I'm just back from a supplier of motion parts that sells to builders of humanoids, light arms and exoskeletons. It wants a hollow-shaft robot joint actuator: motor, reduction, output bearing and servo drive in one body, which a builder bolts in and plugs in without opening it. It would take 1,500 a year.

**Performance**
- Torque: 9.6 N m rated, 34 N m peak. The rated torque must hold 4.9 kg at 0.2 m.
- Speed: 37 rpm rated, 49 rpm peak.
- Supply: 48 V DC, 150 W motor.
- Static output loads, one at a time and with the builder's screws fitted: 146 N m tilting, 6.8 kN radial, 15.4 kN axial.
- Backlash under 20 arcseconds.
- It must know its angle at switch-on without a homing move. The machine can supply 3.6 V from a battery.
- It needn't hold with the power off.

**Fit**
- Body pilot 60 h7, output pilot 47 h7, fixed shoulder 13 mm behind the output face.
- Builder's M2.5 screws: twelve in the output face on a 42 mm circle, ten through the shoulder on a 54.5 mm circle, twelve radially into the body 18.3 mm behind the shoulder.
- Clear bore of 12 mm for the builder's cables, which must touch nothing that turns fast.
- Harness: XT30 for power and three-way 1.25 mm plugs for CAN. Both run on to the next joint.
- At most 70 mm long with connectors, and at most 500 g.

It works in dry rooms at 0 to 40 °C, behind the machine's covers. No grease may reach the cables.

They'll pay a price that leaves us about €450 to make it.

We have our own machining and electronics assembly. Our regular suppliers cover castings, forgings, mouldings, pressings, sheet metal, grinding, heat treatment, coatings, gears, magnets, windings, bearings and rubber.

**Design reasoning**

## What 34 N m asks of a 60 mm body

The rated case is 4.9 kg × 9.81 × 0.2 m = 9.6 N m. The peak is 34 N m. At 49 rpm that would be 174 W at the output, more than the 150 W motor gives, so peak torque and peak speed can't come together. With a gear efficiency of 0.7, assumed, 34 N m is available up to 150 × 0.7 / 34 = 3.1 rad/s, or 29 rpm.

The static loads are harsher. They decide the bearing, its rings and the joint faces.

## Fitting everything round a hole

| Choice | Taken | Alternative | Why it loses |
|---|---|---|---|
| Reduction | Strain wave, size 14 | Two-stage planetary | 20 arcseconds at a 17.7 mm pitch radius is 0.0017 mm of tooth play |
| Ratio | 101 | 51 | 34 / (51 × 0.7) = 0.95 N m, three times the motor's rating |
| Flexspline | Hat, clamped outside at 27.1 mm radius | Cup, clamped at about 11 mm | At a friction of 0.1 it needs 31 kN of clamping instead of 12.5 |
| Main bearing | One row of crossed rollers | Two rows of balls | A second ground track in each ring, against the €450 |
| Bearing's place | Round the gear | Ahead of it | Adds the ring's 11 mm: 70.5 mm, over the limit |
| Motor | Frameless, round the bore | Beside the bore | At most (60 − 12) / 2 = 24 mm across, before any wall |

The flexspline has 200 teeth and stands still. The circular spline has 202 and is the output, so the ratio is 202 / 2 = 101. The motor needs 34 / (101 × 0.7) = 0.48 N m at peak and 0.14 N m at rated torque. The bought kit gives 0.32 N m at 3.6 A, so the peak takes about 5.4 A for a short time. At 49 rpm the rotor turns at 4,950 rpm.

## Carrying 146 N m in one row of rollers

The bearing has 46 rollers of 3 mm on a 45 mm circle, with 1.94 mm of flank contact each. By ISO 76 the radial rating is 44 × 0.953 × 46 × 1.94 × 3 × 0.707 = 7.9 kN. The moment is 7.9 kN × 22.5 mm = 178 N m, and the same method gives 19.8 kN axially.

I make the rings myself, because they are also the body pilot, the shoulder and the output's threaded seat. Both are whole. The rollers measure 4.0 mm over their chamfered corners and enter through a 4.5 mm hole. A pinned plug closes it and is ground together with the raceway, so the track has no step.

Four M2.5 plate screws hold the output together in transit. At 0.35 N m each clamps 0.35 / (0.2 × 0.0025) = 700 N, so together they hold 2800 × 0.1 × 0.021 = 5.9 N m. That is below even the rated torque. The builder's twelve screws are part of the load path.

## Keeping the gear on the motor's axis

Twelve M2 and two M2.5 screws, tightened to 0.5 and 1 N m, clamp the flexspline's flange with 12 × 1250 + 2 × 2000 = 19,000 N. At a friction of 0.1 that holds 19,000 × 0.1 × 0.0271 = 51 N m. Sideways it holds only 1.9 kN against 6.8, so a pilot on the housing, 47.49 in a 47.5 mm bore, centres the gear and bears the rest. It touches over 0.82 mm, and with no help from friction it sees 6800 / (47.5 × 0.82) = 175 MPa on average and 222 MPa at the middle of the arc. The aluminium yields at about 240.

Pilot, seat face, front bearing seat and carrier register are cut in one chucking. During assembly a collet on the pilot holds the shaft true while the rear bearing's adhesive sets.

## Three speeds on one line

The motor shaft runs in two 20 × 27 × 4 bearings. The rear one is bonded and takes the gear's thrust, which I estimate at 50 N. The front one slides against a wave washer.

Inside the shaft, a tube in one piece with the output plate turns at output speed, so the cables touch nothing faster. At the closest point it clears the shaft by about 0.5 mm when centred. An O-ring in each of its two bearings leaves it 0.3 mm of radial room, so it doesn't fight the main bearing.

A lip seal closes the main bearing. A second one runs on a hardened sleeve and keeps grease out of the motor. A sealed bearing in the cam keeps it out of the gap round the tube.

## Drive and connectors

One ring-shaped board sits behind the motor. Three pins on the winding enter sockets in the board as it is set down, so there are no loose leads. Two XT30 plugs and two CAN sockets pass supply and data on.

The power stage cools through a pad of about 165 mm² and 0.8 mm onto a land in the cover. At 3 W/m K that is 0.0008 / (3 × 0.000165) = 1.6 K per watt.

A magnet ring on the shaft faces an angle sensor and a turn counter on the board, neither of them in the model yet. The machine's battery keeps the counter alive. A picked shim sets the air gap to 0.4 mm.

## Pieces and how they are made

At 1,500 a year a die of, say, €30,000 adds €20 to each part in the first year, and every seat would still need turning. So the metal bodies come from bar or tube. Gear set and motor kit are bought, which saves gear cutting and winding tools.

| Piece | Material | Process | What it asks of the shape |
|---|---|---|---|
| Motor housing, carrier, rear cover | Aluminium 6061-T6 | Turned, milled, anodised | Fits that matter in one chucking |
| Output plate, motor shaft | Aluminium 7075-T6 | Turned, anodised; plate also milled | Fits masked |
| Bearing rings, filling plug | 16MnCr5 | Turned, case hardened, ground | Relief at the root of each vee |
| Seal sleeve | 100Cr6 | Turned, hardened, plunge ground | Plain track, cones at both ends |
| Encoder hub | Aluminium 6061-T6 | Turned | Two chuckings |
| Magnetic shield | Electrical steel, 0.35 mm | Laser cut, zinc plated | Flat |
| Drive board | FR4 | Etched, reflowed | Open slots for the standoffs |
| Thermal pad | Silicone | Die cut | Round corners |

## Building and opening it

1. Dowels, shaft seal, stator and wave washer go into the housing, then the rotor, then the carrier with its shield.
2. The main bearing is filled and the flexspline set into it. This unit goes onto the pilot. Its twelve M2 screws are tightened from behind through notches in the carrier, then the two M2.5 from the front.
3. The wave generator is pressed on while the flexspline's teeth are free. Circular spline and output plate follow.
4. Encoder, board and cover close the rear.

For service, four screws release the cover and four standoffs the board.

## Check against the brief

- **Torque and 4.9 kg at 0.2 m:** to be tested. The motor gives the rated torque by calculation, but its peak rating and the gear set's own torque rating aren't settled. Their makers have to state them, and each of the builder's twelve screws must clamp 34 / (0.1 × 0.021 × 12) = 1,350 N, because our plate screws don't press on the arm.
- **37 and 49 rpm:** to be tested. 49 rpm isn't available at peak torque, which has to be put to the buyer. The kit's voltage constant must allow 4,950 rpm.
- **48 V, 150 W:** met by the bought motor kit. The board's circuit isn't designed here, so the drive is to be designed, then tested.
- **Tilting and axial load:** the raceways meet them, at 178 N m against 146 and 19.8 kN against 15.4. The screwed joints are to be tested, after working out what they still clamp at 15,400 / 12 = 1,283 N per output screw.
- **Radial load:** the raceway meets it at 7.9 kN. The pilot has little margin and is to be tested. Its general tolerance can take 0.1 mm of contact, which gives 253 MPa without friction, so it must first be lengthened.
- **Backlash:** to be tested, once the gear maker gives a figure.
- **Angle at switch-on:** not shown until the counter's circuit is designed, and then only while the battery lasts. Without it the reference is lost. The encoder also can't see wind-up in the gear.
- **Power off:** no hold is asked for, so there is no brake, which saves length and mass.
- **Pilots, screws, 12 mm bore:** met, with 60 h7, 47 h7, 13 mm to the shoulder and 12, 10 and 12 screw places. Two of our screw heads stand 2.5 mm above the shoulder, so the builder's flange needs pockets there, if the buyer agrees.
- **Cables clear of fast parts, harness:** met, by a tube at 49 rpm at most and two plugs each for power and CAN.
- **Length:** met, 59.5 mm over the plugs against 70.
- **Mass:** met by estimate, about 425 g against 500, without grease and the board's chips. My own specification figure of 370 g is missed and has to be corrected.
- **0 to 40 °C:** to be tested. The pilot's fit turns tight when warm, and its squeeze on the gear has to be worked out.
- **Grease:** to be tested.
- **€450:** not costed; gear set and motor kit need quotes. Bar stock, one row of rollers and bought gear and motor serve it.

The weakest spot is the cam's centring. I estimate 0.024 mm of offset, against about 0.015 that gear makers ask for, so this stays open: the pilot's play, up to 0.029 mm, and the 0.025 mm allowed on the shaft's seats must be tightened. Each joint is also run in and checked for even torque. The connector windows are open to dust, so the joint relies on the machine's covers. There is no safety input either: an emergency stop has to cut the supply.

design.py (build123d, millimetres) builds the pieces and their assembly, and ends with product, the parts list, where each made piece names the folder of its shop programs. Its other words: bodies: what moves as one, the first standing still; joins: how the copies of a body hold; joints: a tree, each at 0 in the pose drawn; flexible: thin and springy; couples: gears, screws, belts and cables; cables: drawn only; order: each copy with the way it comes from, and how far; show: about six seconds of the product at work; stands: false if it is held, hung or bolted down; mounted: what a wall, door or bench holds; bends: pressed aside as the other moves; part_of: the larger machine; yearly: how many are made in a year; spec: the ratings, loads, sizes and flows of such a product; drives: what moves each axis; tools: tool points with their payload; unit: two parts of one bought reducer or screw; tolerances: datums, sizes and fits that matter, by piece. Part 1 of 2:

FILE: design.py
"""Hollow-shaft strain wave joint actuator, 60 mm: ratio 101, one encoder, CAN, no brake."""
from math import cos, degrees, pi, radians, sin, sqrt, tan

from build123d import *


# Heights of the faces, from the tips of the power plugs
COVER_Z = 4.5
BOARD_Z = 10.7
HOUSING_Z = COVER_Z + 13
FLANGE_Z = HOUSING_Z + 16
RING_Z = FLANGE_Z + 2
SHOULDER_Z = RING_Z + 11
SPLINE_Z = SHOULDER_Z + 5
PLATE_Z = SPLINE_Z + 5
TOP_Z = PLATE_Z + 3

# Faces that the machine mates with
BODY_D = 60  # body pilot, h7
OUTPUT_D = 47  # output pilot, h7
BORE_D = 12
OUTPUT_CIRCLE, OUTPUT_HOLES, OUTPUT_HOLE_D = 42, 16, 2.7  # M2.5; every fourth takes a plate screw
RING_CIRCLE, RING_HOLES, RING_START, RING_HOLE_D = 54.5, 12, 15, 2.9  # M2.5
RING_SCREW_ANGLES = (165, 345)
RADIAL_HOLES, RADIAL_BELOW, RADIAL_THREAD, RADIAL_DRILL = 12, 18.3, 3, 3.8  # M2.5, below the shoulder

# Threads, fits and edges
M2, M2_PITCH, M2_CLEAR, M2_SINK = 2, 0.4, 2.2, 4.5
M25, M25_PITCH, M25_MOUTH = 2.5, 0.45, 2.9
TAP_LEAD = 0.8  # drilled length under a thread
DOWEL_D, DOWEL_L, DOWEL_CLEAR = 2, 8, 2.1
PILOT_PLAY, GLUE_PLAY, SLIDE_PLAY = 0.03, 0.04, 0.01  # the least, on the diameter
PILOT_GRIP = 0.01  # the pilots within the gear, and the filling plug, have no play
EDGE, LEAD = 0.2, 0.3
SCREW_CIRCLE = 54  # cover screws, carrier screws and the carrier's dowel
CORD, GLAND = 1, 0.78  # O-ring cord, and the height that it is squeezed to
SPLINE_CORD, SPLINE_GLAND_W, SPLINE_GLAND_H = 0.5, 0.65, 0.38  # the face seal under the circular spline, and its rebate in the inner ring

# Output plate and tube
PLATE_T = TOP_Z - PLATE_Z
NOTCHES = 4
PLATE_NOTCH_R, PLATE_NOTCH_FLARE, PLATE_NOTCH_DEPTH, PLATE_EDGE = 3, 2, 2, 0.4
PLATE_SCREW_L, PLATE_HEAD_D, PLATE_HEAD_H = 10, 4.5, 1.8  # the heads stay 0.25 inside the output pilot
SPIGOT_D, SPIGOT_H = 36.2, 1.3
PLATE_RING_BORE, PLATE_CORD, PLATE_GLAND_W, PLATE_GLAND_H = 36, 0.6, 0.8, 0.45  # the O-ring round the spigot, and its rebate in the spline
TUBE_D, TUBE_END_Z = 13.6, 5.7
LAND_D, LAND_RAMP, TUBE_RING_BORE, TUBE_GROOVE_W = 14.4, 1.1, 13.2, 1.5  # the tube floats on an O-ring in each of its bearings
TUBE_L = PLATE_Z - TUBE_END_Z

# Strain wave gear, size 14
FLEX_TEETH, SPLINE_TEETH, MODULE = 200, 202, 0.175
RATIO = SPLINE_TEETH / (SPLINE_TEETH - FLEX_TEETH)
WAVE = MODULE * (SPLINE_TEETH - FLEX_TEETH) / 2  # the flexspline's radial travel
ADDENDUM, DEDENDUM, FLANK_ANGLE, TOOTH_PLAY, TOOTH_W = 0.75 * MODULE, MODULE, 30, 0.02, 5
SPLINE_NOTCH_R, SPLINE_NOTCH_AT, SPLINE_NOTCH_FLARE, SPLINE_NOTCH_DEPTH = 2.6, 22.1, 1, 3
FLEX_BORE, FLEX_WALL, FLEX_BEND = 34, 0.25, 1
FLANGE_T = RING_Z - FLANGE_Z
FLANGE_BORE, FLANGE_RIM_D, FLANGE_RIM_H = 47.5, 50, 0.8
CAM_D, CAM_W, CAM_Z, CAM_HUB_D, CAM_HUB_Z, CAM_BORE = 25, 6, 48.7, 20, 46, 17
TEETH_Z = CAM_Z + CAM_W - TOOTH_W
WAVE_BALLS, WAVE_BALL_D, WAVE_RACE_T = 23, 3, 0.9

# Crossed roller bearing, with static ratings of 6.8 kN radial, 15.4 kN axial and 146 N m
ROLLERS, ROLLER_D, ROLLER_L, RACE_CIRCLE, RACE_Z = 46, 3, 2.9, 45, 40.8
RACE_PRELOAD = 0.002  # on each roller, set by the rollers' grade
RACE_CASE = 0.7  # before grinding; at the ratings, 520 MPa reach the core, which is quenched to 40 HRC
RACE_DEPTH = (ROLLER_D - RACE_PRELOAD) / sqrt(2)
RACE_GAP, RELIEF_R = 0.5, 0.5  # between the rings, and at the root of each vee
INNER_BORE, INNER_Z, INNER_STEP_Z, INNER_THREAD = 37.5, 38, 44.1, 5.5
RACE_BORE, RACE_BORE_Z = 36, 42.8  # the inner ring is thicker behind its raceway
INNER_H, RING_H = SPLINE_Z - INNER_Z, SHOULDER_Z - RING_Z
MAIN_SEAL, MAIN_SEAL_Z = (OUTPUT_D, 50, 2.5), 43.8  # bore, outside, width
MAIN_LIP = 1.2  # from the seal's back to its sealing edge, which runs well clear of the inner ring's chamfer
FILL_D, FILL_ANGLE, FILL_PIN_R = 4.5, 90, 27.5  # the hole that the rollers go in by
FILL_PIN_DEPTH, KNOCK_OUT_D = 9.9, 1.2  # the plug's pin is driven out again to let the rollers in

# The housing's pilot centres the gear by the bore of the flexspline's flange; the friction under the screws carries the torque
CENTRING_PLAY = 0.01  # on the diameter, a js6 pilot in an H5 bore
GEAR_CIRCLE, GEAR_SCREW_STARTS, GEAR_SCREW_L, GEAR_HOLE_D = 54.2, (22.5, 52.5, 67.5), 14, 2.4  # three in each pocket of the housing
GEAR_DOWEL_ANGLE, GEAR_DOWEL_Z, GEAR_DOWEL_ROOM = 277.5, 30, 3.2  # only clocks the gear

# Frameless motor, 18 coils and 20 poles
STATOR_D, STATOR_BORE, STACK, STATOR_Z = 50, 31, 8, 22
COILS, YOKE_T, POLE_W, SHOE_T, SLOT_MOUTH, END_TURN = 18, 1.6, 2.6, 0.8, 1.3, 2
BUS_RING = (42, 45, 0.4)  # links the coils in star
MAGNETS, MAGNET_T, MAGNET_ARC, AIR_GAP, ROTOR_BORE = 20, 2, 15, 0.4, 22
ROTOR_D = STATOR_BORE - 2 * AIR_GAP
YOKE_D = ROTOR_D - 2 * MAGNET_T
KEY_ANGLE, KEY_R, KEY_PLAY = 127.5, 1, 0.05  # a bead on the laminations clocks the stator
PHASE_ANGLES, PHASE_R, PHASE_PIN_D, PHASE_PIN_Z = (142, 170, 198), 18.6, 1, 9.2  # the winding's plug
PHASE_PLUG_W, PHASE_PLUG_H = 3, 2.2
PHASE_SOCKET, PHASE_FLANGE, PHASE_HOLE_D = (1.5, 3.4), (2.2, 0.5), 1.6  # across and long
PHASE_ARC = PHASE_ANGLES[-1] - PHASE_ANGLES[0]

# Motor shaft, its bearings and seals: bore, outside, width
SHAFT_BEARING, REAR_BEARING_Z, FRONT_BEARING_Z = (20, 27, 4), 17.5, 35  # 6704
TUBE_BEARING, TUBE_BEARING_Z = (15, 21, 4), 6.2  # 6702
CAM_BEARING_Z = CAM_Z + CAM_W - TUBE_BEARING[2]  # a second 6702, whose seals keep the grease out of the gap round the tube
BEARING_RELIEF_D = 19  # clears a 6702's inner ring
BALL_D, BALL_PITCH, BEARING_SHIELD_T = 1.6, 4, 0.2
SHAFT_SEAL, SHAFT_SEAL_Z, SHAFT_LIP = (20, 26, 4), 40.5, 2.8
SLEEVE_BORE, SLEEVE_Z, SLEEVE_END_D, SLEEVE_CONE, SLEEVE_GRIP = 18, 39.5, 19, 1.4, 0.04  # the shaft seal's hard track
SLEEVE_L = CAM_HUB_Z - SLEEVE_Z
LIP_SQUEEZE = 0.1
WASHER_BORE, WASHER_D, WASHER_T, WASHER_ROOM, WASHER_PRESS, WASHER_WAVES = 24.6, 26.6, 0.25, 0.8, 0.15, 4
SHAFT_Z, SHAFT_TOP_Z, SHAFT_BORE, SHAFT_HOLLOW, SHAFT_STEP_Z = 14.7, 50.3, 15, 18, 38.5
COLLAR_D, COLLAR_W, CAM_GRIP = 24, 1, 0.05

# Motor housing
HOUSING_H = FLANGE_Z - HOUSING_Z
REGISTER_D, REGISTER_DEPTH = 58.4, 1  # the carrier centres housing and cover
STATOR_STOP_D, WALL_Z, PILOT_H, NECK_D = 47.6, 33.3, 2.1, 29.6
ABUTMENT_D = 24.4  # the shoulder behind a shaft bearing's outer ring
RING_THREAD, CARRIER_THREAD = 5.8, 4.4
POCKETS, POCKET_FROM, POCKET_TO, POCKET_R, POCKET_DEPTH = 4, 16, 79, 2.05, 8

# Bearing carrier, shield and encoder
CARRIER_Z = HOUSING_Z + REGISTER_DEPTH
CARRIER_RIM_T, CARRIER_RIM_BORE, CARRIER_WEB_T, CARRIER_BOSS_D, CARRIER_BOSS_H = 2.4, 48, 1.8, 30, 2.8
CARRIER_SCREWS, CARRIER_SCREW_L, CARRIER_DOWEL_ANGLE, POST_D = 4, 6, 7.5, 4
CARRIER_DOWEL_H, CARRIER_DOWEL_ROOM = 1.3, 1.6  # a blind hole with a flat floor, so the pin can't drop onto the board
VENTS, VENT_R, VENT_W, VENT_ARC = 3, 19.5, 6, 66
CARRIER_NOTCH_W = 4.4  # lets the head of a gear screw through
SHIELD_D, SHIELD_BORE, SHIELD_T, SHIELD_WINDOW_W = 47, 30.4, 0.35, 4.4
CODE_RING, CODE_RING_Z, CODE_RING_PLAY = (17, 30, 0.8), 13.6, 0.1
SENSOR_R, COUNTER_R = 11.25, 13  # between the ring's two tracks, and on the outer one
HUB_D, HUB_RIM_H, HUB_T = 31.6, 0.5, 1
HUB_Z = CODE_RING_Z + CODE_RING[2]
SHIM = (20.1, 22, 0.3)  # sets the sensor's air gap to 0.4

# Drive board and its plugs
BOARD_D, BOARD_BORE, BOARD_T = 57.6, 16, 1.6
POST_H = CARRIER_Z - BOARD_Z - BOARD_T
STANDOFF_AF, STANDOFF_H, STANDOFF_STUD, STANDOFF_THREAD = 3, 4, 4, 3.3
XT30_L, XT30_W, XT30_KEY, XT30_WALL, XT30_DEPTH = 10.2, 5.2, 1.3, 0.5, 6.4  # Amass XT30UPB-M
XT30_PITCH, XT30_PIN_D, XT30_TAIL_D, XT30_HOLE_D = 5, 2, 1.7, 1.8
POWER_ANGLE, POWER_R, POWER_PITCH = 274, 18.3, 7.5
SIGNAL_ANGLE, CAN_RADII, CAN_SIDE, BATTERY_AT = 325, (15.5, 20.6), -1, (20, 7.3)
CAN_SOCKET, CAN_PITCH = (3.2, 5.5, 4.7), 1.25  # X1251, three ways
BATTERY_SOCKET, PROGRAM_SOCKET, SH_PITCH = (2.9, 4, 4.3), (2.9, 5, 4.3), 1  # X1002 (JST SH), two and three ways
PROGRAM_ANGLE, PROGRAM_R = 44, 22.3

# Rear cover
SEAM = 0.3  # the cover seats on the standoffs, not on its rim
COVER_H = HOUSING_Z - COVER_Z - SEAM
COVER_FLOOR, COVER_BORE, COVER_EDGE = 1.2, 15, 0.4
COVER_SCREWS, COVER_SCREW_START, COVER_SCREW_L = 4, 41, 5
COVER_BOSS_D, ROOM_D, LUG_D, COVER_CORNER = 23.4, 58.2, 5, 3.2
POWER_WINDOW = (11.2, 13.6)
SIGNAL_IN, SIGNAL_STEP, SIGNAL_OUT, SIGNAL_HALF, SIGNAL_END = 12.3, 16.6, 23.3, 4.9, 10.2
PROGRAM_WINDOW = (4, 5.8)
WINDOW_CORNER = 0.8
LAMP_ANGLE, LAMP_R, LAMP_D = 33.5, 17.7, 1.8
SINK_ANGLE, SINK_ARC, SINK_R = 176, 70, 22  # the land that cools the power stage
PAD_T, PAD_SQUEEZED, PAD_MARGIN = 1, 0.8, 0.6
BOSS_H = TUBE_BEARING_Z + TUBE_BEARING[2] - COVER_Z
LUG_H = BOARD_Z - STANDOFF_H - COVER_Z
SINK_H = BOARD_Z - PAD_SQUEEZED - COVER_Z
COVER_LEVELS = (BOSS_H, SINK_H, LUG_H, COVER_FLOOR)


def polar(r, angle):
    return r * cos(radians(angle)), r * sin(radians(angle))


def spaced(count, start=0):
    return [start + 360 * k / count for k in range(count)]


def on_circle(d, angles, z=0):
    return [(*polar(d / 2, a), z) for a in angles]


OUTPUT_ANGLES = spaced(OUTPUT_HOLES)
RING_ANGLES = spaced(RING_HOLES, RING_START)
GEAR_SCREW_ANGLES = [turn + start for turn in spaced(POCKETS) for start in GEAR_SCREW_STARTS]
COVER_SCREW_ANGLES = spaced(COVER_SCREWS, COVER_SCREW_START)
PHASE_POINTS = [polar(PHASE_R, a) for a in PHASE_ANGLES]
POWER_PLACES = [Rot(Z=POWER_ANGLE) * Pos(POWER_R, side * POWER_PITCH / 2) for side in (-1, 1)]
PIN_PLACES = [place * Pos(end * XT30_PITCH / 2, 0) for place in POWER_PLACES for end in (-1, 1)]
CAN_PLACES = [Rot(Z=SIGNAL_ANGLE) * Pos(r, CAN_SIDE) for r in CAN_RADII]
BATTERY_PLACE = Rot(Z=SIGNAL_ANGLE) * Pos(*BATTERY_AT)
PROGRAM_PLACE = Rot(Z=PROGRAM_ANGLE) * Pos(PROGRAM_R, 0)


def chamfered(corners):
    """A closed outline from corners (r, z); a third number chamfers that corner."""
    points = []
    for k, (r, z, *size) in enumerate(corners):
        for other in (corners[k - 1], corners[(k + 1) % len(corners)]) if size else ():
            way = Vector(other[0] - r, other[1] - z).normalized() * size[0]
            points.append((r + way.X, z + way.Y))
        if not size:
            points.append((r, z))
    return points


def half_section(corners):
    with BuildSketch(Plane.XZ) as section:
        Polygon(*chamfered(corners), align=None)
    return section.sketch


def ring_section(bore, outside, width, z=0, *edge):
    return half_section([(r, h, *edge) for r, h in ((bore / 2, z), (outside / 2, z), (outside / 2, z + width), (bore / 2, z + width))])


def vee(side, z):
    """The ends of a raceway's two flanks, from below: side 1 in the outer ring, -1 in the inner."""
    land, relief = (RACE_CIRCLE + side * RACE_GAP) / 2, RACE_CIRCLE / 2 + side * (RACE_DEPTH - RELIEF_R)
    half = [(land, RACE_DEPTH - RACE_GAP / 2), (relief, RELIEF_R)]
    return [(r, z - h) for r, h in half] + [(r, z + h) for r, h in half[::-1]]


def raceway(side, z):
    """The section of the groove: the vee, and the round relief at its root."""
    _, low, high, _ = vee(side, z)
    with BuildSketch(Plane.XZ) as groove:
        Polygon(*[(RACE_CIRCLE / 2, z - RACE_DEPTH), low, high, (RACE_CIRCLE / 2, z + RACE_DEPTH)][::side], align=None)
        with Locations((low[0], z)):
            Circle(RELIEF_R)
    return groove.sketch


def arc_slot(r, middle, arc, width):
    with BuildSketch() as slot:
        SlotArc(Edge.make_circle(r, Plane.XY, middle - arc / 2, middle + arc / 2), width)
    return slot.sketch


def notched_rim(at, radius, flare):
    """The outline of the output, with four round notches whose mouths flare."""
    with BuildSketch() as rim:
        Circle(OUTPUT_D / 2)
        with PolarLocations(at, NOTCHES):
            Circle(radius, mode=Mode.SUBTRACT)
        fillet([v for v in rim.vertices() if min(abs(v.X), abs(v.Y)) > radius / 2], flare)
    return rim.sketch


def notches(*sizes):
    with BuildSketch() as cut:
        with PolarLocations(OUTPUT_D / 2, NOTCHES):
            Rectangle(OUTPUT_D / 4, OUTPUT_D / 4)
        add(notched_rim(*sizes), mode=Mode.SUBTRACT)
    return cut.sketch


def sector(inside, outside, middle, arc):
    with BuildSketch() as face:
        with BuildLine():
            a, b = (CenterArc((0, 0), r, middle - arc / 2, arc) for r in (inside, outside))
            Line(a @ 0, b @ 0)
            Line(a @ 1, b @ 1)
        make_face()
    return face.sketch


# Output plate: its origin lies in the face that seats on the circular spline
SPIGOT_R, TUBE_GROOVE_R = (SPIGOT_D - SLIDE_PLAY) / 2, TUBE_BEARING[0] / 2 - GLAND
TUBE_RING_HEIGHTS = [z + TUBE_BEARING[2] / 2 for z in (TUBE_BEARING_Z, CAM_BEARING_Z)]
PLATE_SECTION = [
    (BORE_D / 2, -TUBE_L, EDGE), (TUBE_D / 2, -TUBE_L), (LAND_D / 2, LAND_RAMP - TUBE_L),
    (LAND_D / 2, TUBE_BEARING_Z + TUBE_BEARING[2] - PLATE_Z), (TUBE_D / 2, TUBE_BEARING_Z + TUBE_BEARING[2] + LAND_RAMP - PLATE_Z),
    (TUBE_D / 2, CAM_BEARING_Z - LAND_RAMP - PLATE_Z), (LAND_D / 2, CAM_BEARING_Z - PLATE_Z), (LAND_D / 2, -SPIGOT_H, LEAD),
    (SPIGOT_R, -SPIGOT_H, EDGE), (SPIGOT_R, 0), (OUTPUT_D / 2, 0, EDGE), (OUTPUT_D / 2, PLATE_T, PLATE_EDGE), (BORE_D / 2, PLATE_T, PLATE_EDGE)]


def make_output_plate():
    with BuildPart() as notched:
        extrude(Pos(Z=PLATE_T) * notched_rim(OUTPUT_CIRCLE / 2, PLATE_NOTCH_R, PLATE_NOTCH_FLARE), -PLATE_NOTCH_DEPTH)
        chamfer(notched.edges().group_by(Axis.Z)[-1], EDGE)
        with Locations((0, 0, PLATE_T - PLATE_NOTCH_DEPTH)):
            Cylinder(OUTPUT_D, TOP_Z, align=(Align.CENTER, Align.CENTER, Align.MAX))
    with BuildPart() as plate:
        revolve(half_section(PLATE_SECTION), Axis.Z)
        add(notched.part, mode=Mode.INTERSECT)
        for z in TUBE_RING_HEIGHTS:
            revolve(ring_section(2 * TUBE_GROOVE_R, TUBE_BEARING[0], TUBE_GROOVE_W, z - TUBE_GROOVE_W / 2 - PLATE_Z), Axis.Z, mode=Mode.SUBTRACT)
        with Locations(*on_circle(OUTPUT_CIRCLE, OUTPUT_ANGLES, PLATE_T)):
            CounterSinkHole(OUTPUT_HOLE_D / 2, OUTPUT_HOLE_D / 2 + EDGE, PLATE_T, 90)
    return plate.part


# Inner ring of the main bearing: origin in its rear face
INNER_LAND_R, OUTER_LAND_R = (RACE_CIRCLE - RACE_GAP) / 2, (RACE_CIRCLE + RACE_GAP) / 2
INNER_BORE_H = RACE_BORE_Z + (INNER_BORE - RACE_BORE) / 2 - INNER_Z
# The O-ring is squeezed by 24% between the rebate's floor and the spline, and fills 80% of it. The rebate's wall clears it, so it passes no edge.
REBATE_R, REBATE_FLOOR = INNER_BORE / 2 + SPLINE_GLAND_W, INNER_H - SPLINE_GLAND_H
INNER_SECTION = [
    (RACE_BORE / 2, 0, EDGE), (INNER_LAND_R, 0, EDGE), (INNER_LAND_R, INNER_STEP_Z - INNER_Z, EDGE), (OUTPUT_D / 2, INNER_STEP_Z - INNER_Z, 2 * EDGE),
    (OUTPUT_D / 2, INNER_H, EDGE), (REBATE_R, INNER_H), (REBATE_R, REBATE_FLOOR), (INNER_BORE / 2, REBATE_FLOOR, EDGE / 2),
    (INNER_BORE / 2, INNER_BORE_H), (RACE_BORE / 2, RACE_BORE_Z - INNER_Z)]


def make_bearing_inner_ring():
    with BuildPart() as ring:
        revolve(half_section(INNER_SECTION), Axis.Z)
        revolve(raceway(-1, RACE_Z - INNER_Z), Axis.Z, mode=Mode.SUBTRACT)
        with Locations(*on_circle(OUTPUT_CIRCLE, OUTPUT_ANGLES, INNER_H)):
            Hole(M25 / 2, INNER_THREAD)
            Hole((M25 - M25_PITCH) / 2, INNER_THREAD + TAP_LEAD)
    return ring.part


# Outer ring of the main bearing: origin in its rear face
OUTER_SECTION = [
    (FLANGE_RIM_D / 2, 0, EDGE), (BODY_D / 2, 0, EDGE), (BODY_D / 2, RING_H, EDGE), (MAIN_SEAL[1] / 2, RING_H, EDGE),
    (MAIN_SEAL[1] / 2, MAIN_SEAL_Z - RING_Z), (OUTER_LAND_R, MAIN_SEAL_Z - RING_Z),
    (OUTER_LAND_R, FLANGE_RIM_H + GLAND, 2 * LEAD), (FLANGE_RIM_D / 2, FLANGE_RIM_H + GLAND)]
GEAR_THREAD = HOUSING_Z + POCKET_DEPTH + GEAR_SCREW_L - RING_Z + 2 * M2_PITCH


def make_bearing_outer_ring():
    with BuildPart() as ring:
        revolve(half_section(OUTER_SECTION), Axis.Z)
        revolve(raceway(1, RACE_Z - RING_Z), Axis.Z, mode=Mode.SUBTRACT)
        with Locations(*on_circle(RING_CIRCLE, RING_ANGLES)):
            Hole(RING_HOLE_D / 2)
        with Locations(*on_circle(GEAR_CIRCLE, GEAR_SCREW_ANGLES)):
            Hole((M2 - M2_PITCH) / 2, GEAR_THREAD + TAP_LEAD)
            Hole(M2 / 2, GEAR_THREAD)
        with Locations(*on_circle(GEAR_CIRCLE, [GEAR_DOWEL_ANGLE])):
            Hole(GEAR_HOLE_D / 2, GEAR_DOWEL_ROOM)
        with BuildSketch(Plane((0, 0, RACE_Z - RING_Z), z_dir=polar(1, FILL_ANGLE))):
            Circle(FILL_D / 2)
        extrude(amount=BODY_D, mode=Mode.SUBTRACT)
        with Locations(polar(FILL_PIN_R, FILL_ANGLE)):
            Hole(DOWEL_D / 2, FILL_PIN_DEPTH)
            Hole(KNOCK_OUT_D / 2)
    return ring.part


# Filling plug: origin on its pin, +X away from the bearing's axis.
# It is pinned in the ring while the raceway is ground, so the track runs across it without a step.
PLUG_IN, PLUG_OUT, PLUG_R = OUTER_LAND_R - FILL_PIN_R, BODY_D / 2 - EDGE - FILL_PIN_R, (FILL_D + PILOT_GRIP) / 2
PLUG_SECTION = [(0, PLUG_IN), (PLUG_R, PLUG_IN, EDGE / 2), (PLUG_R, PLUG_OUT, EDGE), (0, PLUG_OUT)]


def make_filling_plug():
    with BuildPart() as plug:
        revolve(Rot(Y=90) * half_section(PLUG_SECTION), Axis.X)
        revolve(Pos(X=-FILL_PIN_R) * Rot(Z=180) * raceway(1, 0), Axis((-FILL_PIN_R, 0, 0), (0, 0, 1)), mode=Mode.SUBTRACT)
        Hole(DOWEL_D / 2)
    return plug.part


def make_roller():
    with BuildPart() as roller:
        Cylinder(ROLLER_D / 2, ROLLER_L)
        chamfer(roller.edges().filter_by(GeomType.CIRCLE), EDGE / 2)
    return roller.part


def teeth(count, side, wave=0):
    """The outline of a spline: side 1 for outer teeth, -1 for inner ones; wave bends it oval."""
    points = []
    for k in range(count):
        middle = 2 * pi * (k + (side < 0) / 2) / count
        for way, height in ((-1, -DEDENDUM), (-1, ADDENDUM), (1, ADDENDUM), (1, -DEDENDUM)):
            pitch_r = count * MODULE / 2
            half = pi * MODULE / 4 - TOOTH_PLAY / 2 - height * tan(radians(FLANK_ANGLE))
            angle = middle + (way * half - wave / 2 * sin(2 * middle)) / pitch_r
            points.append(polar(pitch_r + side * height + wave * cos(2 * angle), degrees(angle)))
    return points


def oval(d, z=0):
    """A circle as the wave generator bends it."""
    with BuildSketch(Plane.XY.offset(z)) as face:
        Ellipse(d / 2 + WAVE, d / 2 - WAVE)
    return face.sketch


def make_circular_spline():
    height, low = PLATE_Z - SPLINE_Z, TEETH_Z - SPLINE_Z
    bore, spigot = (SPLINE_TEETH * MODULE / 2 - 2 * ADDENDUM), (INNER_BORE + PILOT_GRIP) / 2
    with BuildPart() as spline:
        revolve(half_section([
            (bore, low), (spigot, low, LEAD), (spigot, 0), (OUTPUT_D / 2, 0, EDGE), (OUTPUT_D / 2, height, EDGE / 2),
            (SPIGOT_D / 2 + PLATE_GLAND_W, height), (SPIGOT_D / 2 + PLATE_GLAND_W, height - PLATE_GLAND_H),
            (SPIGOT_D / 2, height - PLATE_GLAND_H, EDGE / 2), (SPIGOT_D / 2, low + TOOTH_W), (bore, low + TOOTH_W)]), Axis.Z)
        extrude(Pos(Z=height) * notches(SPLINE_NOTCH_AT, SPLINE_NOTCH_R, SPLINE_NOTCH_FLARE), -SPLINE_NOTCH_DEPTH, mode=Mode.SUBTRACT)
        with Locations(*on_circle(OUTPUT_CIRCLE, OUTPUT_ANGLES)):
            Hole(OUTPUT_HOLE_D / 2)
        with BuildSketch(Plane.XY.offset(low)):
            Polygon(*teeth(SPLINE_TEETH, -1), align=None)
        extrude(amount=TOOTH_W, mode=Mode.SUBTRACT)
    return spline.part


def make_flexspline():
    """Hat type: flange, diaphragm, sleeve and teeth, as bent by the wave generator."""
    top, foot = FLANGE_T + FLANGE_RIM_H, FLEX_BORE / 2 + FLEX_WALL
    neck, seat, band = top + FLEX_BEND, CAM_Z - FLANGE_Z, TEETH_Z - FLANGE_Z
    with BuildPart() as flex:
        revolve(half_section([
            (FLANGE_BORE / 2, GLAND, EDGE), (FLANGE_RIM_D / 2, GLAND), (FLANGE_RIM_D / 2, 0), (BODY_D / 2, 0, EDGE),
            (BODY_D / 2, FLANGE_T, EDGE), ((FLANGE_RIM_D + PILOT_GRIP) / 2, FLANGE_T), ((FLANGE_RIM_D + PILOT_GRIP) / 2, top, EDGE / 2),
            (FLANGE_BORE / 2, top)]), Axis.Z)
        with BuildSketch(Plane.XZ) as diaphragm:
            with Locations((foot + FLEX_BEND, neck)):
                add(sector(FLEX_BEND, FLEX_BEND + FLEX_WALL, 225, 90))
            with Locations((foot + FLEX_BEND, top)):
                Rectangle(FLANGE_BORE / 2 - foot - FLEX_BEND, FLEX_WALL, align=(Align.MIN, Align.MAX))
        revolve(axis=Axis.Z)
        for d, mode in ((2 * foot, Mode.ADD), (FLEX_BORE, Mode.SUBTRACT)):
            with BuildSketch(Plane.XY.offset(neck), mode=Mode.PRIVATE) as round_end:
                Circle(d / 2)
            loft([Pos(Z=neck) * round_end.sketch_local, oval(d, seat)], ruled=True, mode=mode)
        extrude(oval(2 * foot, seat), band - seat)
        with BuildSketch(Plane.XY.offset(band)):
            Polygon(*teeth(FLEX_TEETH, 1, WAVE), align=None)
        extrude(amount=seat + CAM_W - band)
        extrude(oval(FLEX_BORE, seat), CAM_W, mode=Mode.SUBTRACT)
        with Locations(*on_circle(RING_CIRCLE, RING_ANGLES)):
            Hole(RING_HOLE_D / 2)
        with Locations(*on_circle(GEAR_CIRCLE, [*GEAR_SCREW_ANGLES, GEAR_DOWEL_ANGLE])):
            Hole(GEAR_HOLE_D / 2)
    return flex.part


def make_wave_generator():
    with BuildPart() as cam:
        extrude(oval(CAM_D), CAM_W)
        Cylinder(CAM_HUB_D / 2, CAM_Z - CAM_HUB_Z, align=(Align.CENTER, Align.CENTER, Align.MAX))
        with Locations(Pos(Z=CAM_HUB_Z - CAM_Z) * Rot(X=180)):
            CounterSinkHole(CAM_BORE / 2, CAM_BORE / 2 + LEAD, 2 * CAM_W, 90)
        with Locations((0, 0, CAM_W)):
            Hole(BEARING_RELIEF_D / 2, TUBE_BEARING[2] + LEAD)
            CounterSinkHole((TUBE_BEARING[1] - PILOT_GRIP) / 2, TUBE_BEARING[1] / 2 + LEAD, TUBE_BEARING[2], 90)
    return cam.part


WAVE_BALL_POINTS = [(*polar((CAM_D + FLEX_BORE) / 4 + WAVE * cos(radians(2 * a)), a), CAM_W / 2) for a in spaced(WAVE_BALLS)]


def make_flexible_bearing():
    with BuildPart() as bearing:
        for d, mode in ((FLEX_BORE, Mode.ADD), (FLEX_BORE - 2 * WAVE_RACE_T, Mode.SUBTRACT), (CAM_D + 2 * WAVE_RACE_T, Mode.ADD), (CAM_D, Mode.SUBTRACT)):
            extrude(oval(d), CAM_W, mode=mode)
        chamfer(bearing.edges().sort_by(SortBy.LENGTH)[-2:], LEAD)  # opens the round flexspline to the oval
        with Locations(*WAVE_BALL_POINTS):
            Sphere(WAVE_BALL_D / 2)
    return bearing.part


def make_ball_cage():
    middle = (CAM_D + FLEX_BORE) / 2
    with BuildPart() as cage:
        revolve(ring_section(middle - WAVE_BALL_D / 2, middle + WAVE_BALL_D / 2, CAM_W / 2 + EDGE, 2 * LEAD), Axis.Z)
        with Locations(*WAVE_BALL_POINTS):
            Sphere((WAVE_BALL_D + GLUE_PLAY) / 2, mode=Mode.SUBTRACT)
    return cage.part


# Motor housing: origin in its rear face
WASHER_SEAT_Z = FRONT_BEARING_Z + SHAFT_BEARING[2] + WASHER_ROOM
NECK_H = SHAFT_SEAL_Z + SHAFT_SEAL[2] - HOUSING_Z
PILOT_R = (FLANGE_BORE - CENTRING_PLAY) / 2
HOUSING_SECTION = [
    (REGISTER_D / 2, 0, EDGE), (BODY_D / 2, 0, EDGE / 2), (BODY_D / 2, HOUSING_H, EDGE), (PILOT_R, HOUSING_H),
    (PILOT_R, HOUSING_H + PILOT_H, LEAD), (NECK_D / 2, HOUSING_H + PILOT_H, 2 * LEAD), (NECK_D / 2, NECK_H, LEAD),
    (SHAFT_SEAL[1] / 2, NECK_H, LEAD), (SHAFT_SEAL[1] / 2, SHAFT_SEAL_Z - HOUSING_Z), (ABUTMENT_D / 2, SHAFT_SEAL_Z - HOUSING_Z),
    (ABUTMENT_D / 2, WASHER_SEAT_Z - HOUSING_Z), (SHAFT_BEARING[1] / 2, WASHER_SEAT_Z - HOUSING_Z), (SHAFT_BEARING[1] / 2, WALL_Z - HOUSING_Z, 2 * LEAD),
    (STATOR_STOP_D / 2, WALL_Z - HOUSING_Z, 4 * LEAD), (STATOR_STOP_D / 2, STATOR_Z + STACK - HOUSING_Z),
    ((STATOR_D + GLUE_PLAY) / 2, STATOR_Z + STACK - HOUSING_Z), ((STATOR_D + GLUE_PLAY) / 2, REGISTER_DEPTH, LEAD), (REGISTER_D / 2, REGISTER_DEPTH)]
RADIAL_Z = SHOULDER_Z - RADIAL_BELOW - HOUSING_Z
GEAR_DOWEL_DEPTH = FLANGE_Z - GEAR_DOWEL_Z
CARRIER_DOWEL_DEPTH = DOWEL_L - CARRIER_DOWEL_H
KEYWAY_DEPTH = STATOR_Z + STACK + EDGE - HOUSING_Z


def housing_pocket():
    """Lightens the wall behind the stator, and gives room to the heads of the gear screws."""
    with BuildSketch() as pocket:
        add(arc_slot(GEAR_CIRCLE / 2, (POCKET_FROM + POCKET_TO) / 2, POCKET_TO - POCKET_FROM, 2 * POCKET_R))
        for angle in (POCKET_FROM, POCKET_TO):
            with PolarLocations(GEAR_CIRCLE / 2 - POCKET_R, 1, angle):
                Rectangle(2 * POCKET_R, 2 * POCKET_R)
        add(sector(GEAR_CIRCLE / 2 - 2 * POCKET_R, GEAR_CIRCLE / 2, (POCKET_FROM + POCKET_TO) / 2, POCKET_TO - POCKET_FROM))
    return pocket.sketch


def make_motor_housing():
    with BuildPart() as housing:
        revolve(half_section(HOUSING_SECTION), Axis.Z)
        for angle in spaced(POCKETS):
            extrude(Rot(Z=angle) * housing_pocket(), POCKET_DEPTH, dir=(0, 0, 1), mode=Mode.SUBTRACT)
        with Locations(*[Rot(Z=a) * Pos(BODY_D / 2, 0, RADIAL_Z) * Rot(0, 90, 45) for a in spaced(RADIAL_HOLES)]):
            Hole((M25 - M25_PITCH) / 2, RADIAL_DRILL)
            CounterSinkHole(M25 / 2, M25_MOUTH / 2, RADIAL_THREAD, 90)
        with Locations(*on_circle(RING_CIRCLE, RING_ANGLES, HOUSING_H)):
            Hole(M25 / 2, RING_THREAD)
            Hole((M25 - M25_PITCH) / 2, RING_THREAD + TAP_LEAD)
        with Locations(*on_circle(GEAR_CIRCLE, GEAR_SCREW_ANGLES)):
            Hole(GEAR_HOLE_D / 2)
        with BuildSketch():  # the stator's keyway
            with PolarLocations(STATOR_D / 2 - KEY_R, 1, KEY_ANGLE):
                SlotCenterToCenter(2 * KEY_R, 2 * KEY_R)
        extrude(amount=KEYWAY_DEPTH, mode=Mode.SUBTRACT)
        with Locations(*on_circle(SCREW_CIRCLE, spaced(CARRIER_SCREWS), REGISTER_DEPTH)):
            Hole(M2 / 2, CARRIER_THREAD)
            Hole((M2 - M2_PITCH) / 2, CARRIER_THREAD + TAP_LEAD)
        with Locations(*on_circle(GEAR_CIRCLE, [GEAR_DOWEL_ANGLE], HOUSING_H)):
            Hole(DOWEL_D / 2, GEAR_DOWEL_DEPTH + TAP_LEAD)
        with Locations(*on_circle(SCREW_CIRCLE, [CARRIER_DOWEL_ANGLE], REGISTER_DEPTH)):
            Hole(DOWEL_D / 2, CARRIER_DOWEL_DEPTH + TAP_LEAD)
    return housing.part


def make_stator_core():
    with BuildPart() as core:
        with BuildSketch():
            Circle(STATOR_BORE / 2 + SHOE_T)
            with PolarLocations(STATOR_BORE / 2, COILS, 180 / COILS):
                Rectangle(4 * SHOE_T, SLOT_MOUTH, mode=Mode.SUBTRACT)
            with PolarLocations((STATOR_BORE + STATOR_D - YOKE_T) / 4, COILS):
                Rectangle((STATOR_D - STATOR_BORE - YOKE_T) / 2, POLE_W)
            Circle(STATOR_BORE / 2, mode=Mode.SUBTRACT)
        extrude(amount=STACK)
        revolve(ring_section(STATOR_D - 2 * YOKE_T, STATOR_D, STACK, 0, EDGE), Axis.Z)
        with Locations(polar(STATOR_D / 2, KEY_ANGLE)):
            Cylinder(KEY_R - KEY_PLAY / 2, STACK, align=(Align.CENTER, Align.CENTER, Align.MIN))
    return core.part


def make_stator_winding():
    """One coil round each pole; the origin lies in the middle of the stack."""
    with BuildPart() as coil:
        for r in (STATOR_BORE / 2 + SHOE_T + EDGE, STATOR_D / 2 - YOKE_T - 2 * EDGE):
            with BuildSketch(Plane.YZ.offset(r)):
                RectangleRounded(2 * r * tan(pi / COILS) - EDGE, STACK + 2 * END_TURN, END_TURN)
        loft(ruled=True)
        Box(STATOR_D, POLE_W, STACK, mode=Mode.SUBTRACT)
    with BuildPart() as winding:
        with PolarLocations(0, COILS):
            add(coil.part)
        revolve(ring_section(*BUS_RING, -STACK / 2 - END_TURN - BUS_RING[2] / 2), Axis.Z)
    return winding.part


def make_phase_plug():
    """The moulded body that holds the three phase pins; it hangs under the winding, on z = 0."""
    with BuildPart() as plug:
        extrude(arc_slot(PHASE_R, PHASE_ANGLES[1], PHASE_ARC, PHASE_PLUG_W), PHASE_PLUG_H, dir=(0, 0, -1))
        chamfer(plug.edges().group_by(Axis.Z)[0], LEAD)
        with Locations(*PHASE_POINTS):
            Hole(PHASE_PIN_D / 2)
    return plug.part


def make_phase_pin():
    length = STATOR_Z - END_TURN - PHASE_PIN_Z
    with BuildPart() as pin:
        revolve(half_section([(0, 0), (PHASE_PIN_D / 2, 0, LEAD), (PHASE_PIN_D / 2, length), (0, length)]), Axis.Z)
    return pin.part


def make_rotor_yoke():
    with BuildPart() as yoke:
        revolve(ring_section(ROTOR_BORE, YOKE_D, STACK, 0, EDGE), Axis.Z)
    return yoke.part


def make_rotor_magnet():
    with BuildPart() as magnet:
        extrude(sector(YOKE_D / 2, ROTOR_D / 2, 0, MAGNET_ARC), STACK, dir=(0, 0, 1))
    return magnet.part


# Motor shaft: origin in its rear end
JOURNAL_R, ROTOR_SEAT_R, CAM_SEAT_R = SHAFT_BEARING[0] / 2, (ROTOR_BORE - GLUE_PLAY) / 2, (CAM_BORE + CAM_GRIP) / 2
SLEEVE_SEAT_R = (SLEEVE_BORE + SLEEVE_GRIP) / 2
SHAFT_SECTION = [(r, z - SHAFT_Z, *edge) for r, z, *edge in (
    (SHAFT_HOLLOW / 2, SHAFT_Z, EDGE), (JOURNAL_R, SHAFT_Z, LEAD), (JOURNAL_R, REAR_BEARING_Z + SHAFT_BEARING[2]),
    (ROTOR_SEAT_R, REAR_BEARING_Z + SHAFT_BEARING[2], LEAD), (ROTOR_SEAT_R, STATOR_Z + STACK), (COLLAR_D / 2, STATOR_Z + STACK),
    (COLLAR_D / 2, STATOR_Z + STACK + COLLAR_W, EDGE), (ROTOR_SEAT_R, STATOR_Z + STACK + COLLAR_W), (ROTOR_SEAT_R, FRONT_BEARING_Z, EDGE),
    (JOURNAL_R, FRONT_BEARING_Z), (JOURNAL_R, SLEEVE_Z, LEAD), (SLEEVE_SEAT_R, SLEEVE_Z),
    (SLEEVE_SEAT_R, CAM_HUB_Z - LEAD, EDGE), (CAM_SEAT_R, CAM_HUB_Z - LEAD), (CAM_SEAT_R, SHAFT_TOP_Z, LEAD),
    (SHAFT_BORE / 2, SHAFT_TOP_Z, EDGE), (SHAFT_BORE / 2, SHAFT_STEP_Z), (SHAFT_HOLLOW / 2, SHAFT_STEP_Z - (SHAFT_HOLLOW - SHAFT_BORE) / 2))]


def make_motor_shaft():
    with BuildPart() as shaft:
        revolve(half_section(SHAFT_SECTION), Axis.Z)
    return shaft.part


# Seal sleeve: origin in its rear face. A cone at each end leads the lip on, so it goes on either way round.
SLEEVE_SECTION = [
    (SLEEVE_BORE / 2, 0, EDGE), (SLEEVE_END_D / 2, 0), (SHAFT_SEAL[0] / 2, SLEEVE_CONE),
    (SHAFT_SEAL[0] / 2, SLEEVE_L - SLEEVE_CONE), (SLEEVE_END_D / 2, SLEEVE_L), (SLEEVE_BORE / 2, SLEEVE_L, EDGE)]


def make_seal_sleeve():
    with BuildPart() as sleeve:
        revolve(half_section(SLEEVE_SECTION), Axis.Z)
    return sleeve.part


def make_ball_bearing_inner(bore, outside, width):
    land = (2 * bore + outside) / 6
    with BuildPart() as ring:
        revolve(half_section([(bore / 2, 0, EDGE), (land, 0), (land, width), (bore / 2, width, EDGE)]), Axis.Z)
        with Locations((0, 0, width / 2)):
            Torus((bore + outside) / 4, BALL_D / 2 + PILOT_PLAY / 2, mode=Mode.SUBTRACT)
    return ring.part


def make_ball_bearing_outer(bore, outside, width):
    """With its balls and shields."""
    land, pitch = (bore + 2 * outside) / 6, (bore + outside) / 2
    with BuildPart() as ring:
        revolve(half_section([(land, 0), (outside / 2, 0, EDGE), (outside / 2, width, EDGE), (land, width)]), Axis.Z)
        for z in (EDGE, width - EDGE - BEARING_SHIELD_T):
            revolve(ring_section((2 * bore + outside) / 3 + 2 * PILOT_PLAY, 2 * land, BEARING_SHIELD_T, z), Axis.Z)
        with Locations((0, 0, width / 2)), PolarLocations(pitch / 2, round(pi * pitch / BALL_PITCH), 5):
            Sphere(BALL_D / 2)
    return ring.part


def make_lip_seal(bore, outside, width, edge):
    """Its back lies on z = 0, and the lip leans toward +Z, to its sealing edge."""
    lip, rim, wall, band = bore / 2 - LIP_SQUEEZE, outside / 2, (outside - bore) / 8, width / 10
    with BuildPart() as seal:
        revolve(half_section([
            (lip + 2 * wall, 0), (rim, 0, EDGE), (rim, width), (rim - wall, width), (rim - wall, wall), (lip + 2.6 * wall, wall),
            (lip + wall, edge + band), (lip + wall / 3, edge + band), (lip, edge), (lip, edge - band)]), Axis.Z)
    return seal.part


def make_o_ring(bore, cord=CORD):
    with BuildPart() as ring:
        Torus((bore + cord) / 2, cord / 2)
    return ring.part


def make_wave_washer():
    rise = (WASHER_ROOM + WASHER_PRESS - WASHER_T) / 2
    rims = [Edge.make_spline([Vector(*polar(d / 2, a), rise * (1 - cos(radians(WASHER_WAVES * a)))) for a in spaced(12 * WASHER_WAVES)], periodic=True)
            for d in (WASHER_BORE, WASHER_D)]
    with BuildPart() as washer:
        add(Solid.extrude(Face.make_surface_from_curves(*rims), (0, 0, WASHER_T)))
    return washer.part


# Bearing carrier: origin in the face that seats in the housing
CARRIER_R, REAR_SEAT_D = (REGISTER_D - SLIDE_PLAY) / 2, SHAFT_BEARING[1] + GLUE_PLAY / 2
CARRIER_SECTION = [
    (ABUTMENT_D / 2, -CARRIER_WEB_T), (CARRIER_RIM_BORE / 2, -CARRIER_WEB_T), (CARRIER_RIM_BORE / 2, -CARRIER_RIM_T),
    (CARRIER_R, -CARRIER_RIM_T), (CARRIER_R, 0, LEAD), (CARRIER_BOSS_D / 2, 0), (CARRIER_BOSS_D / 2, CARRIER_BOSS_H, EDGE),
    (REAR_SEAT_D / 2, CARRIER_BOSS_H, LEAD), (REAR_SEAT_D / 2, REAR_BEARING_Z - CARRIER_Z), (ABUTMENT_D / 2, REAR_BEARING_Z - CARRIER_Z)]
VENT_ANGLES = spaced(VENTS, PHASE_ANGLES[1])


def make_bearing_carrier():
    with BuildPart() as carrier:
        revolve(half_section(CARRIER_SECTION), Axis.Z)
        with Locations(*on_circle(SCREW_CIRCLE, COVER_SCREW_ANGLES)):
            Cylinder(POST_D / 2, POST_H, align=(Align.CENTER, Align.CENTER, Align.MAX))
            Hole(M2 / 2)
        with Locations(*on_circle(SCREW_CIRCLE, spaced(CARRIER_SCREWS))):
            Hole(M2_CLEAR / 2)
        with BuildSketch():
            with Locations(*[Rot(Z=a) * Pos((GEAR_CIRCLE + CARRIER_NOTCH_W) / 2, 0) for a in GEAR_SCREW_ANGLES]):
                SlotCenterToCenter(CARRIER_NOTCH_W, CARRIER_NOTCH_W)
        extrude(amount=-CARRIER_RIM_T, mode=Mode.SUBTRACT)
        with Locations(*on_circle(SCREW_CIRCLE, [CARRIER_DOWEL_ANGLE])):
            Hole(DOWEL_CLEAR / 2, CARRIER_DOWEL_ROOM)
        for angle in VENT_ANGLES:
            extrude(arc_slot(VENT_R, angle, VENT_ARC, VENT_W), CARRIER_WEB_T, dir=(0, 0, -1), mode=Mode.SUBTRACT)
    return carrier.part


def shield_window():
    """Lies over a window of the carrier and is as long, so the phase plug has 5 degrees to spare each way."""
    return arc_slot(PHASE_R, PHASE_ANGLES[1], VENT_ARC, SHIELD_WINDOW_W)


def make_magnetic_shield():
    with BuildPart() as shield:
        revolve(ring_section(SHIELD_BORE, SHIELD_D, SHIELD_T), Axis.Z)
        extrude(shield_window(), SHIELD_T, dir=(0, 0, 1), mode=Mode.SUBTRACT)
    return shield.part


# Encoder hub: origin in the face that carries the magnet ring
HUB_H = REAR_BEARING_Z - SHIM[2] - HUB_Z
HUB_SECTION = [
    (JOURNAL_R + GLUE_PLAY / 2, 0), ((CODE_RING[1] + CODE_RING_PLAY) / 2, 0), ((CODE_RING[1] + CODE_RING_PLAY) / 2, -HUB_RIM_H, EDGE / 2), (HUB_D / 2, -HUB_RIM_H),
    (HUB_D / 2, HUB_T, EDGE), (ROTOR_SEAT_R, HUB_T), (ROTOR_SEAT_R, HUB_H), (JOURNAL_R + GLUE_PLAY / 2, HUB_H, LEAD)]


def make_encoder_hub():
    with BuildPart() as hub:
        revolve(half_section(HUB_SECTION), Axis.Z)
    return hub.part


def make_encoder_ring():
    with BuildPart() as ring:
        revolve(ring_section(*CODE_RING, 0, EDGE), Axis.Z)
    return ring.part


def make_encoder_shim():
    with BuildPart() as shim:
        revolve(ring_section(*SHIM), Axis.Z)
    return shim.part


def board_outline():
    """A ring, with an open slot for each standoff."""
    with BuildSketch() as outline:
        Circle(BOARD_D / 2)
        Circle(BOARD_BORE / 2, mode=Mode.SUBTRACT)
        with PolarLocations(SCREW_CIRCLE / 2 + M2_CLEAR, COVER_SCREWS, COVER_SCREW_START):
            SlotCenterToCenter(2 * M2_CLEAR, M2_CLEAR, mode=Mode.SUBTRACT)
    return outline.sketch


def make_drive_board():
    with BuildPart() as board:
        extrude(board_outline(), BOARD_T)
        with Locations(*PIN_PLACES):
            Hole(XT30_HOLE_D / 2)
        with Locations(*PHASE_POINTS):
            Hole(PHASE_HOLE_D / 2)
    return board.part

def make_power_plug():
    """XT30 male shroud, mouth on z = 0, keyed by two chamfers at its -X end."""
    with BuildPart() as plug:
        with BuildSketch() as outline:
            Rectangle(XT30_L, XT30_W)
            chamfer(outline.vertices().group_by(Axis.X)[0], XT30_KEY)
            fillet(outline.vertices(), XT30_WALL + EDGE / 2)
        extrude(amount=BOARD_Z)
        with BuildSketch():
            offset(outline.sketch, -XT30_WALL)
        extrude(amount=XT30_DEPTH, mode=Mode.SUBTRACT)
        with GridLocations(XT30_PITCH, 0, 2, 1):
            Hole(XT30_PIN_D / 2)
    return plug.part


def make_power_pin():
    tip, tail = XT30_WALL + EDGE, BOARD_Z + BOARD_T + 1
    with BuildPart() as pin:
        revolve(half_section([(0, tip), (XT30_PIN_D / 2, tip, 2 * EDGE), (XT30_PIN_D / 2, BOARD_Z), (XT30_TAIL_D / 2, BOARD_Z), (XT30_TAIL_D / 2, tail, EDGE), (0, tail)]), Axis.Z)
        for turn in (0, 90):
            Box(XT30_W, EDGE, XT30_DEPTH + XT30_PIN_D, rotation=(0, 0, turn), mode=Mode.SUBTRACT)
    return pin.part


def make_phase_socket():
    """Its flange lies on z = 0 and has a funnel for the pin; the spring fingers in its bore are left out"""
    (body_d, length), (flange_d, flange_t) = PHASE_SOCKET, PHASE_FLANGE
    with BuildPart() as socket:
        revolve(half_section([
            (PHASE_PIN_D / 2, -length), (body_d / 2, -length, EDGE / 2), (body_d / 2, 0), (flange_d / 2, 0),
            (flange_d / 2, flange_t), (PHASE_PIN_D / 2, flange_t, 2 * EDGE)]), Axis.Z)
    return socket.part


def make_socket(size, ways, pitch):
    """An upright wire-to-board socket that hangs under z = 0, with its keying slot and pins."""
    depth, width, height = size
    wall, pin = 0.45, 0.3
    with BuildPart() as socket:
        Box(depth, width, height, align=(Align.CENTER, Align.CENTER, Align.MAX))
        with BuildSketch(Plane.XY.offset(-height)):
            Rectangle(depth - 2 * wall, width - 2 * wall)
            with Locations((-depth / 2, 0)):
                Rectangle(4 * wall, (ways - 1) * pitch)
        extrude(amount=height - 2 * wall, mode=Mode.SUBTRACT)
        with BuildSketch(Plane.XY.offset(2 * wall - height)):
            with Locations((wall, 0)), GridLocations(0, pitch, 1, ways):
                Rectangle(2 * pin, pin)
        extrude(amount=height - 3 * wall)
    return socket.part


def make_standoff():
    """Male and female; its shoulder lies on z = 0 and the stud points up."""
    with BuildPart() as standoff:
        with BuildSketch():
            RegularPolygon(STANDOFF_AF / 2, 6, major_radius=False, rotation=30)
        extrude(amount=-STANDOFF_H)
        Cylinder(M2 / 2, STANDOFF_STUD, align=(Align.CENTER, Align.CENTER, Align.MIN))
        with Locations((0, 0, -STANDOFF_H)):
            Hole(M2 / 2, STANDOFF_THREAD)
    return standoff.part


def pad_outline():
    with BuildSketch() as outline:
        add(sector(SINK_R + PAD_MARGIN, BOARD_D / 2 - PAD_MARGIN, SINK_ANGLE, SINK_ARC - 2 * degrees(PAD_MARGIN / SINK_R)))
        fillet(outline.vertices(), PAD_T)
    return outline.sketch


def make_thermal_pad():
    with BuildPart() as pad:
        extrude(pad_outline(), PAD_T, dir=(0, 0, 1))
    return pad.part


# Rear cover: origin in its outer face
TUBE_SEAT_D = TUBE_BEARING[1] + PILOT_PLAY
COVER_SECTION = [
    (COVER_BORE / 2, 0, EDGE), (BODY_D / 2, 0, COVER_EDGE), (BODY_D / 2, COVER_H), (REGISTER_D / 2, COVER_H, LEAD), (REGISTER_D / 2, BOSS_H),
    (TUBE_SEAT_D / 2, BOSS_H, LEAD), (TUBE_SEAT_D / 2, TUBE_BEARING_Z - COVER_Z), (BEARING_RELIEF_D / 2, TUBE_BEARING_Z - COVER_Z),
    (BEARING_RELIEF_D / 2, COVER_FLOOR), (COVER_BORE / 2, COVER_FLOOR)]


def cover_room(level):
    """What is milled out of the cover down to a level: round the bearing boss, the cooling land and the screw lugs."""
    with BuildSketch() as room:
        Circle(ROOM_D / 2)
        if level < SINK_H:
            add(sector(SINK_R, BODY_D, SINK_ANGLE, SINK_ARC), mode=Mode.SUBTRACT)
            if level < LUG_H:
                with Locations(*on_circle(SCREW_CIRCLE, COVER_SCREW_ANGLES)):
                    Circle(LUG_D / 2, mode=Mode.SUBTRACT)
            reach = room.sketch.faces().sort_by(SortBy.AREA)[-1].outer_wire().offset_2d(-COVER_CORNER)
            add(Face(reach.offset_2d(COVER_CORNER)), mode=Mode.REPLACE)
        Circle(COVER_BOSS_D / 2, mode=Mode.SUBTRACT)
    return room.sketch


def cover_windows():
    with BuildSketch() as windows:
        with PolarLocations(POWER_R, 1, POWER_ANGLE):
            Rectangle(*POWER_WINDOW)
        with Locations(Rot(Z=SIGNAL_ANGLE)):
            Polygon((SIGNAL_IN, -SIGNAL_HALF), (SIGNAL_OUT, -SIGNAL_HALF), (SIGNAL_OUT, SIGNAL_END), (SIGNAL_STEP, SIGNAL_END),
                    (SIGNAL_STEP, SIGNAL_HALF), (SIGNAL_IN, SIGNAL_HALF), align=None)
        with Locations(PROGRAM_PLACE):
            Rectangle(*PROGRAM_WINDOW)
        fillet(windows.vertices(), WINDOW_CORNER)
    return windows.sketch


def make_rear_cover():
    with BuildPart() as cover:
        revolve(half_section(COVER_SECTION), Axis.Z)
        for top, level in zip(COVER_LEVELS, COVER_LEVELS[1:]):
            extrude(Pos(Z=level) * cover_room(level), top - level, dir=(0, 0, 1), mode=Mode.SUBTRACT)
        extrude(cover_windows(), LUG_H, dir=(0, 0, 1), mode=Mode.SUBTRACT)
        chamfer([edge for edge in cover.edges().group_by(Axis.Z)[0] if not edge.is_closed], EDGE)
        with Locations(polar(LAMP_R, LAMP_ANGLE)):
            Hole(LAMP_D / 2)
        with Locations(*[Pos(p) * Rot(X=180) for p in on_circle(SCREW_CIRCLE, COVER_SCREW_ANGLES)]):
            CounterSinkHole(M2_CLEAR / 2, M2_SINK / 2, LUG_H, 90)
    return cover.part


def make_cap_screw(d, length, head_d, key):
    with BuildPart() as screw:
        revolve(half_section([(0, -length), (d / 2, -length, EDGE), (d / 2, 0), (head_d / 2, 0), (head_d / 2, d, EDGE), (0, d)]), Axis.Z)
        with BuildSketch(Plane.XY.offset(d)):
            RegularPolygon(key / 2, 6, major_radius=False)
        extrude(amount=-d / 2, mode=Mode.SUBTRACT)
    return screw.part


def make_cover_screw():
    head_d, key = 4.48, 1.3
    sink = (head_d - M2) / 2
    with BuildPart() as screw:
        revolve(half_section([(0, -COVER_SCREW_L), (M2 / 2, -COVER_SCREW_L, EDGE), (M2 / 2, -sink), (head_d / 2, 0), (0, 0)]), Axis.Z)
        with BuildSketch():
            RegularPolygon(key / 2, 6, major_radius=False)
        extrude(amount=-0.9, mode=Mode.SUBTRACT)
    return screw.part


def make_plate_screw():
    crown, recess = 1.15, 2.4
    with BuildPart() as screw:
        revolve(half_section([
            (0, -PLATE_SCREW_L), (M25 / 2, -PLATE_SCREW_L, LEAD), (M25 / 2, 0), (PLATE_HEAD_D / 2, 0), (PLATE_HEAD_D / 2, PLATE_HEAD_H), (0, PLATE_HEAD_H)]), Axis.Z)
        fillet(screw.edges().group_by(Axis.Z)[-1], crown)
        for turn in (0, 90):
            with BuildSketch(Plane.XZ.rotated((0, 0, turn))):
                Polygon((-recess / 2, PLATE_HEAD_H), (0, PLATE_HEAD_H - recess / 2), (recess / 2, PLATE_HEAD_H), align=None)
            extrude(amount=LEAD, both=True, mode=Mode.SUBTRACT)
    return screw.part


def make_dowel():
    with BuildPart() as dowel:
        revolve(half_section([(0, 0), (DOWEL_D / 2, 0, EDGE), (DOWEL_D / 2, DOWEL_L, EDGE), (0, DOWEL_L)]), Axis.Z)
    return dowel.part


if __name__ == "__main__":
    roller, magnet, dowel, standoff = make_roller(), make_rotor_magnet(), make_dowel(), make_standoff()
    shaft_inner, shaft_outer = make_ball_bearing_inner(*SHAFT_BEARING), make_ball_bearing_outer(*SHAFT_BEARING)
    tube_inner, tube_outer = make_ball_bearing_inner(*TUBE_BEARING), make_ball_bearing_outer(*TUBE_BEARING)
    tube_o_ring, phase_pin, phase_socket = make_o_ring(TUBE_RING_BORE), make_phase_pin(), make_phase_socket()
    flange_o_ring, plug, pin, can_socket = make_o_ring(FLANGE_BORE), make_power_plug(), make_power_pin(), make_socket(CAN_SOCKET, 3, CAN_PITCH)
    plate_screw, cover_screw, ring_screw = make_plate_screw(), make_cover_screw(), make_cap_screw(M25, 18, 4.5, 2)
    gear_screw, carrier_screw = make_cap_screw(M2, GEAR_SCREW_L, 3.8, 1.5), make_cap_screw(M2, CARRIER_SCREW_L, 3.8, 1.5)
    over = Rot(X=180)
    assembly = Compound(children=[
        Pos(Z=HOUSING_Z) * make_motor_housing(),  # Motor housing-1
        Pos(Z=COVER_Z) * make_rear_cover(),  # Rear cover-1
        Pos(Z=PLATE_Z) * make_output_plate(),  # Output plate-1
        Pos(Z=RING_Z) * make_bearing_outer_ring(),  # Bearing outer ring-1
        Pos(Z=INNER_Z) * make_bearing_inner_ring(),  # Bearing inner ring-1
        Rot(Z=FILL_ANGLE) * Pos(FILL_PIN_R, 0, RACE_Z) * make_filling_plug(),  # Filling plug-1
        *[Rot(Z=a) * Pos(RACE_CIRCLE / 2, 0, RACE_Z) * Rot(Y=45 * (-1) ** k) * roller for k, a in enumerate(spaced(ROLLERS, FILL_ANGLE))],  # Roller
        Pos(Z=MAIN_SEAL_Z + MAIN_SEAL[2]) * over * make_lip_seal(*MAIN_SEAL, MAIN_LIP),  # Output seal-1
        Pos(Z=SPLINE_Z) * make_circular_spline(),  # Circular spline-1
        Pos(Z=FLANGE_Z) * make_flexspline(),  # Flexspline-1
        Pos(Z=CAM_Z) * make_wave_generator(),  # Wave generator-1
        Pos(Z=CAM_Z) * make_flexible_bearing(),  # Wave generator bearing-1
        Pos(Z=CAM_Z) * make_ball_cage(),  # Wave generator cage-1
        Pos(Z=PLATE_Z - PLATE_GLAND_H / 2) * make_o_ring(PLATE_RING_BORE, PLATE_CORD),  # Plate O-ring-1
        *[Pos(Z=z) * tube_o_ring for z in TUBE_RING_HEIGHTS],  # Tube O-ring
        Pos(Z=SPLINE_Z - SPLINE_GLAND_H / 2) * make_o_ring(INNER_BORE, SPLINE_CORD),  # Spline O-ring-1
        *[Pos(Z=z + GLAND / 2) * flange_o_ring for z in (FLANGE_Z, RING_Z + FLANGE_RIM_H)],  # Flange O-ring
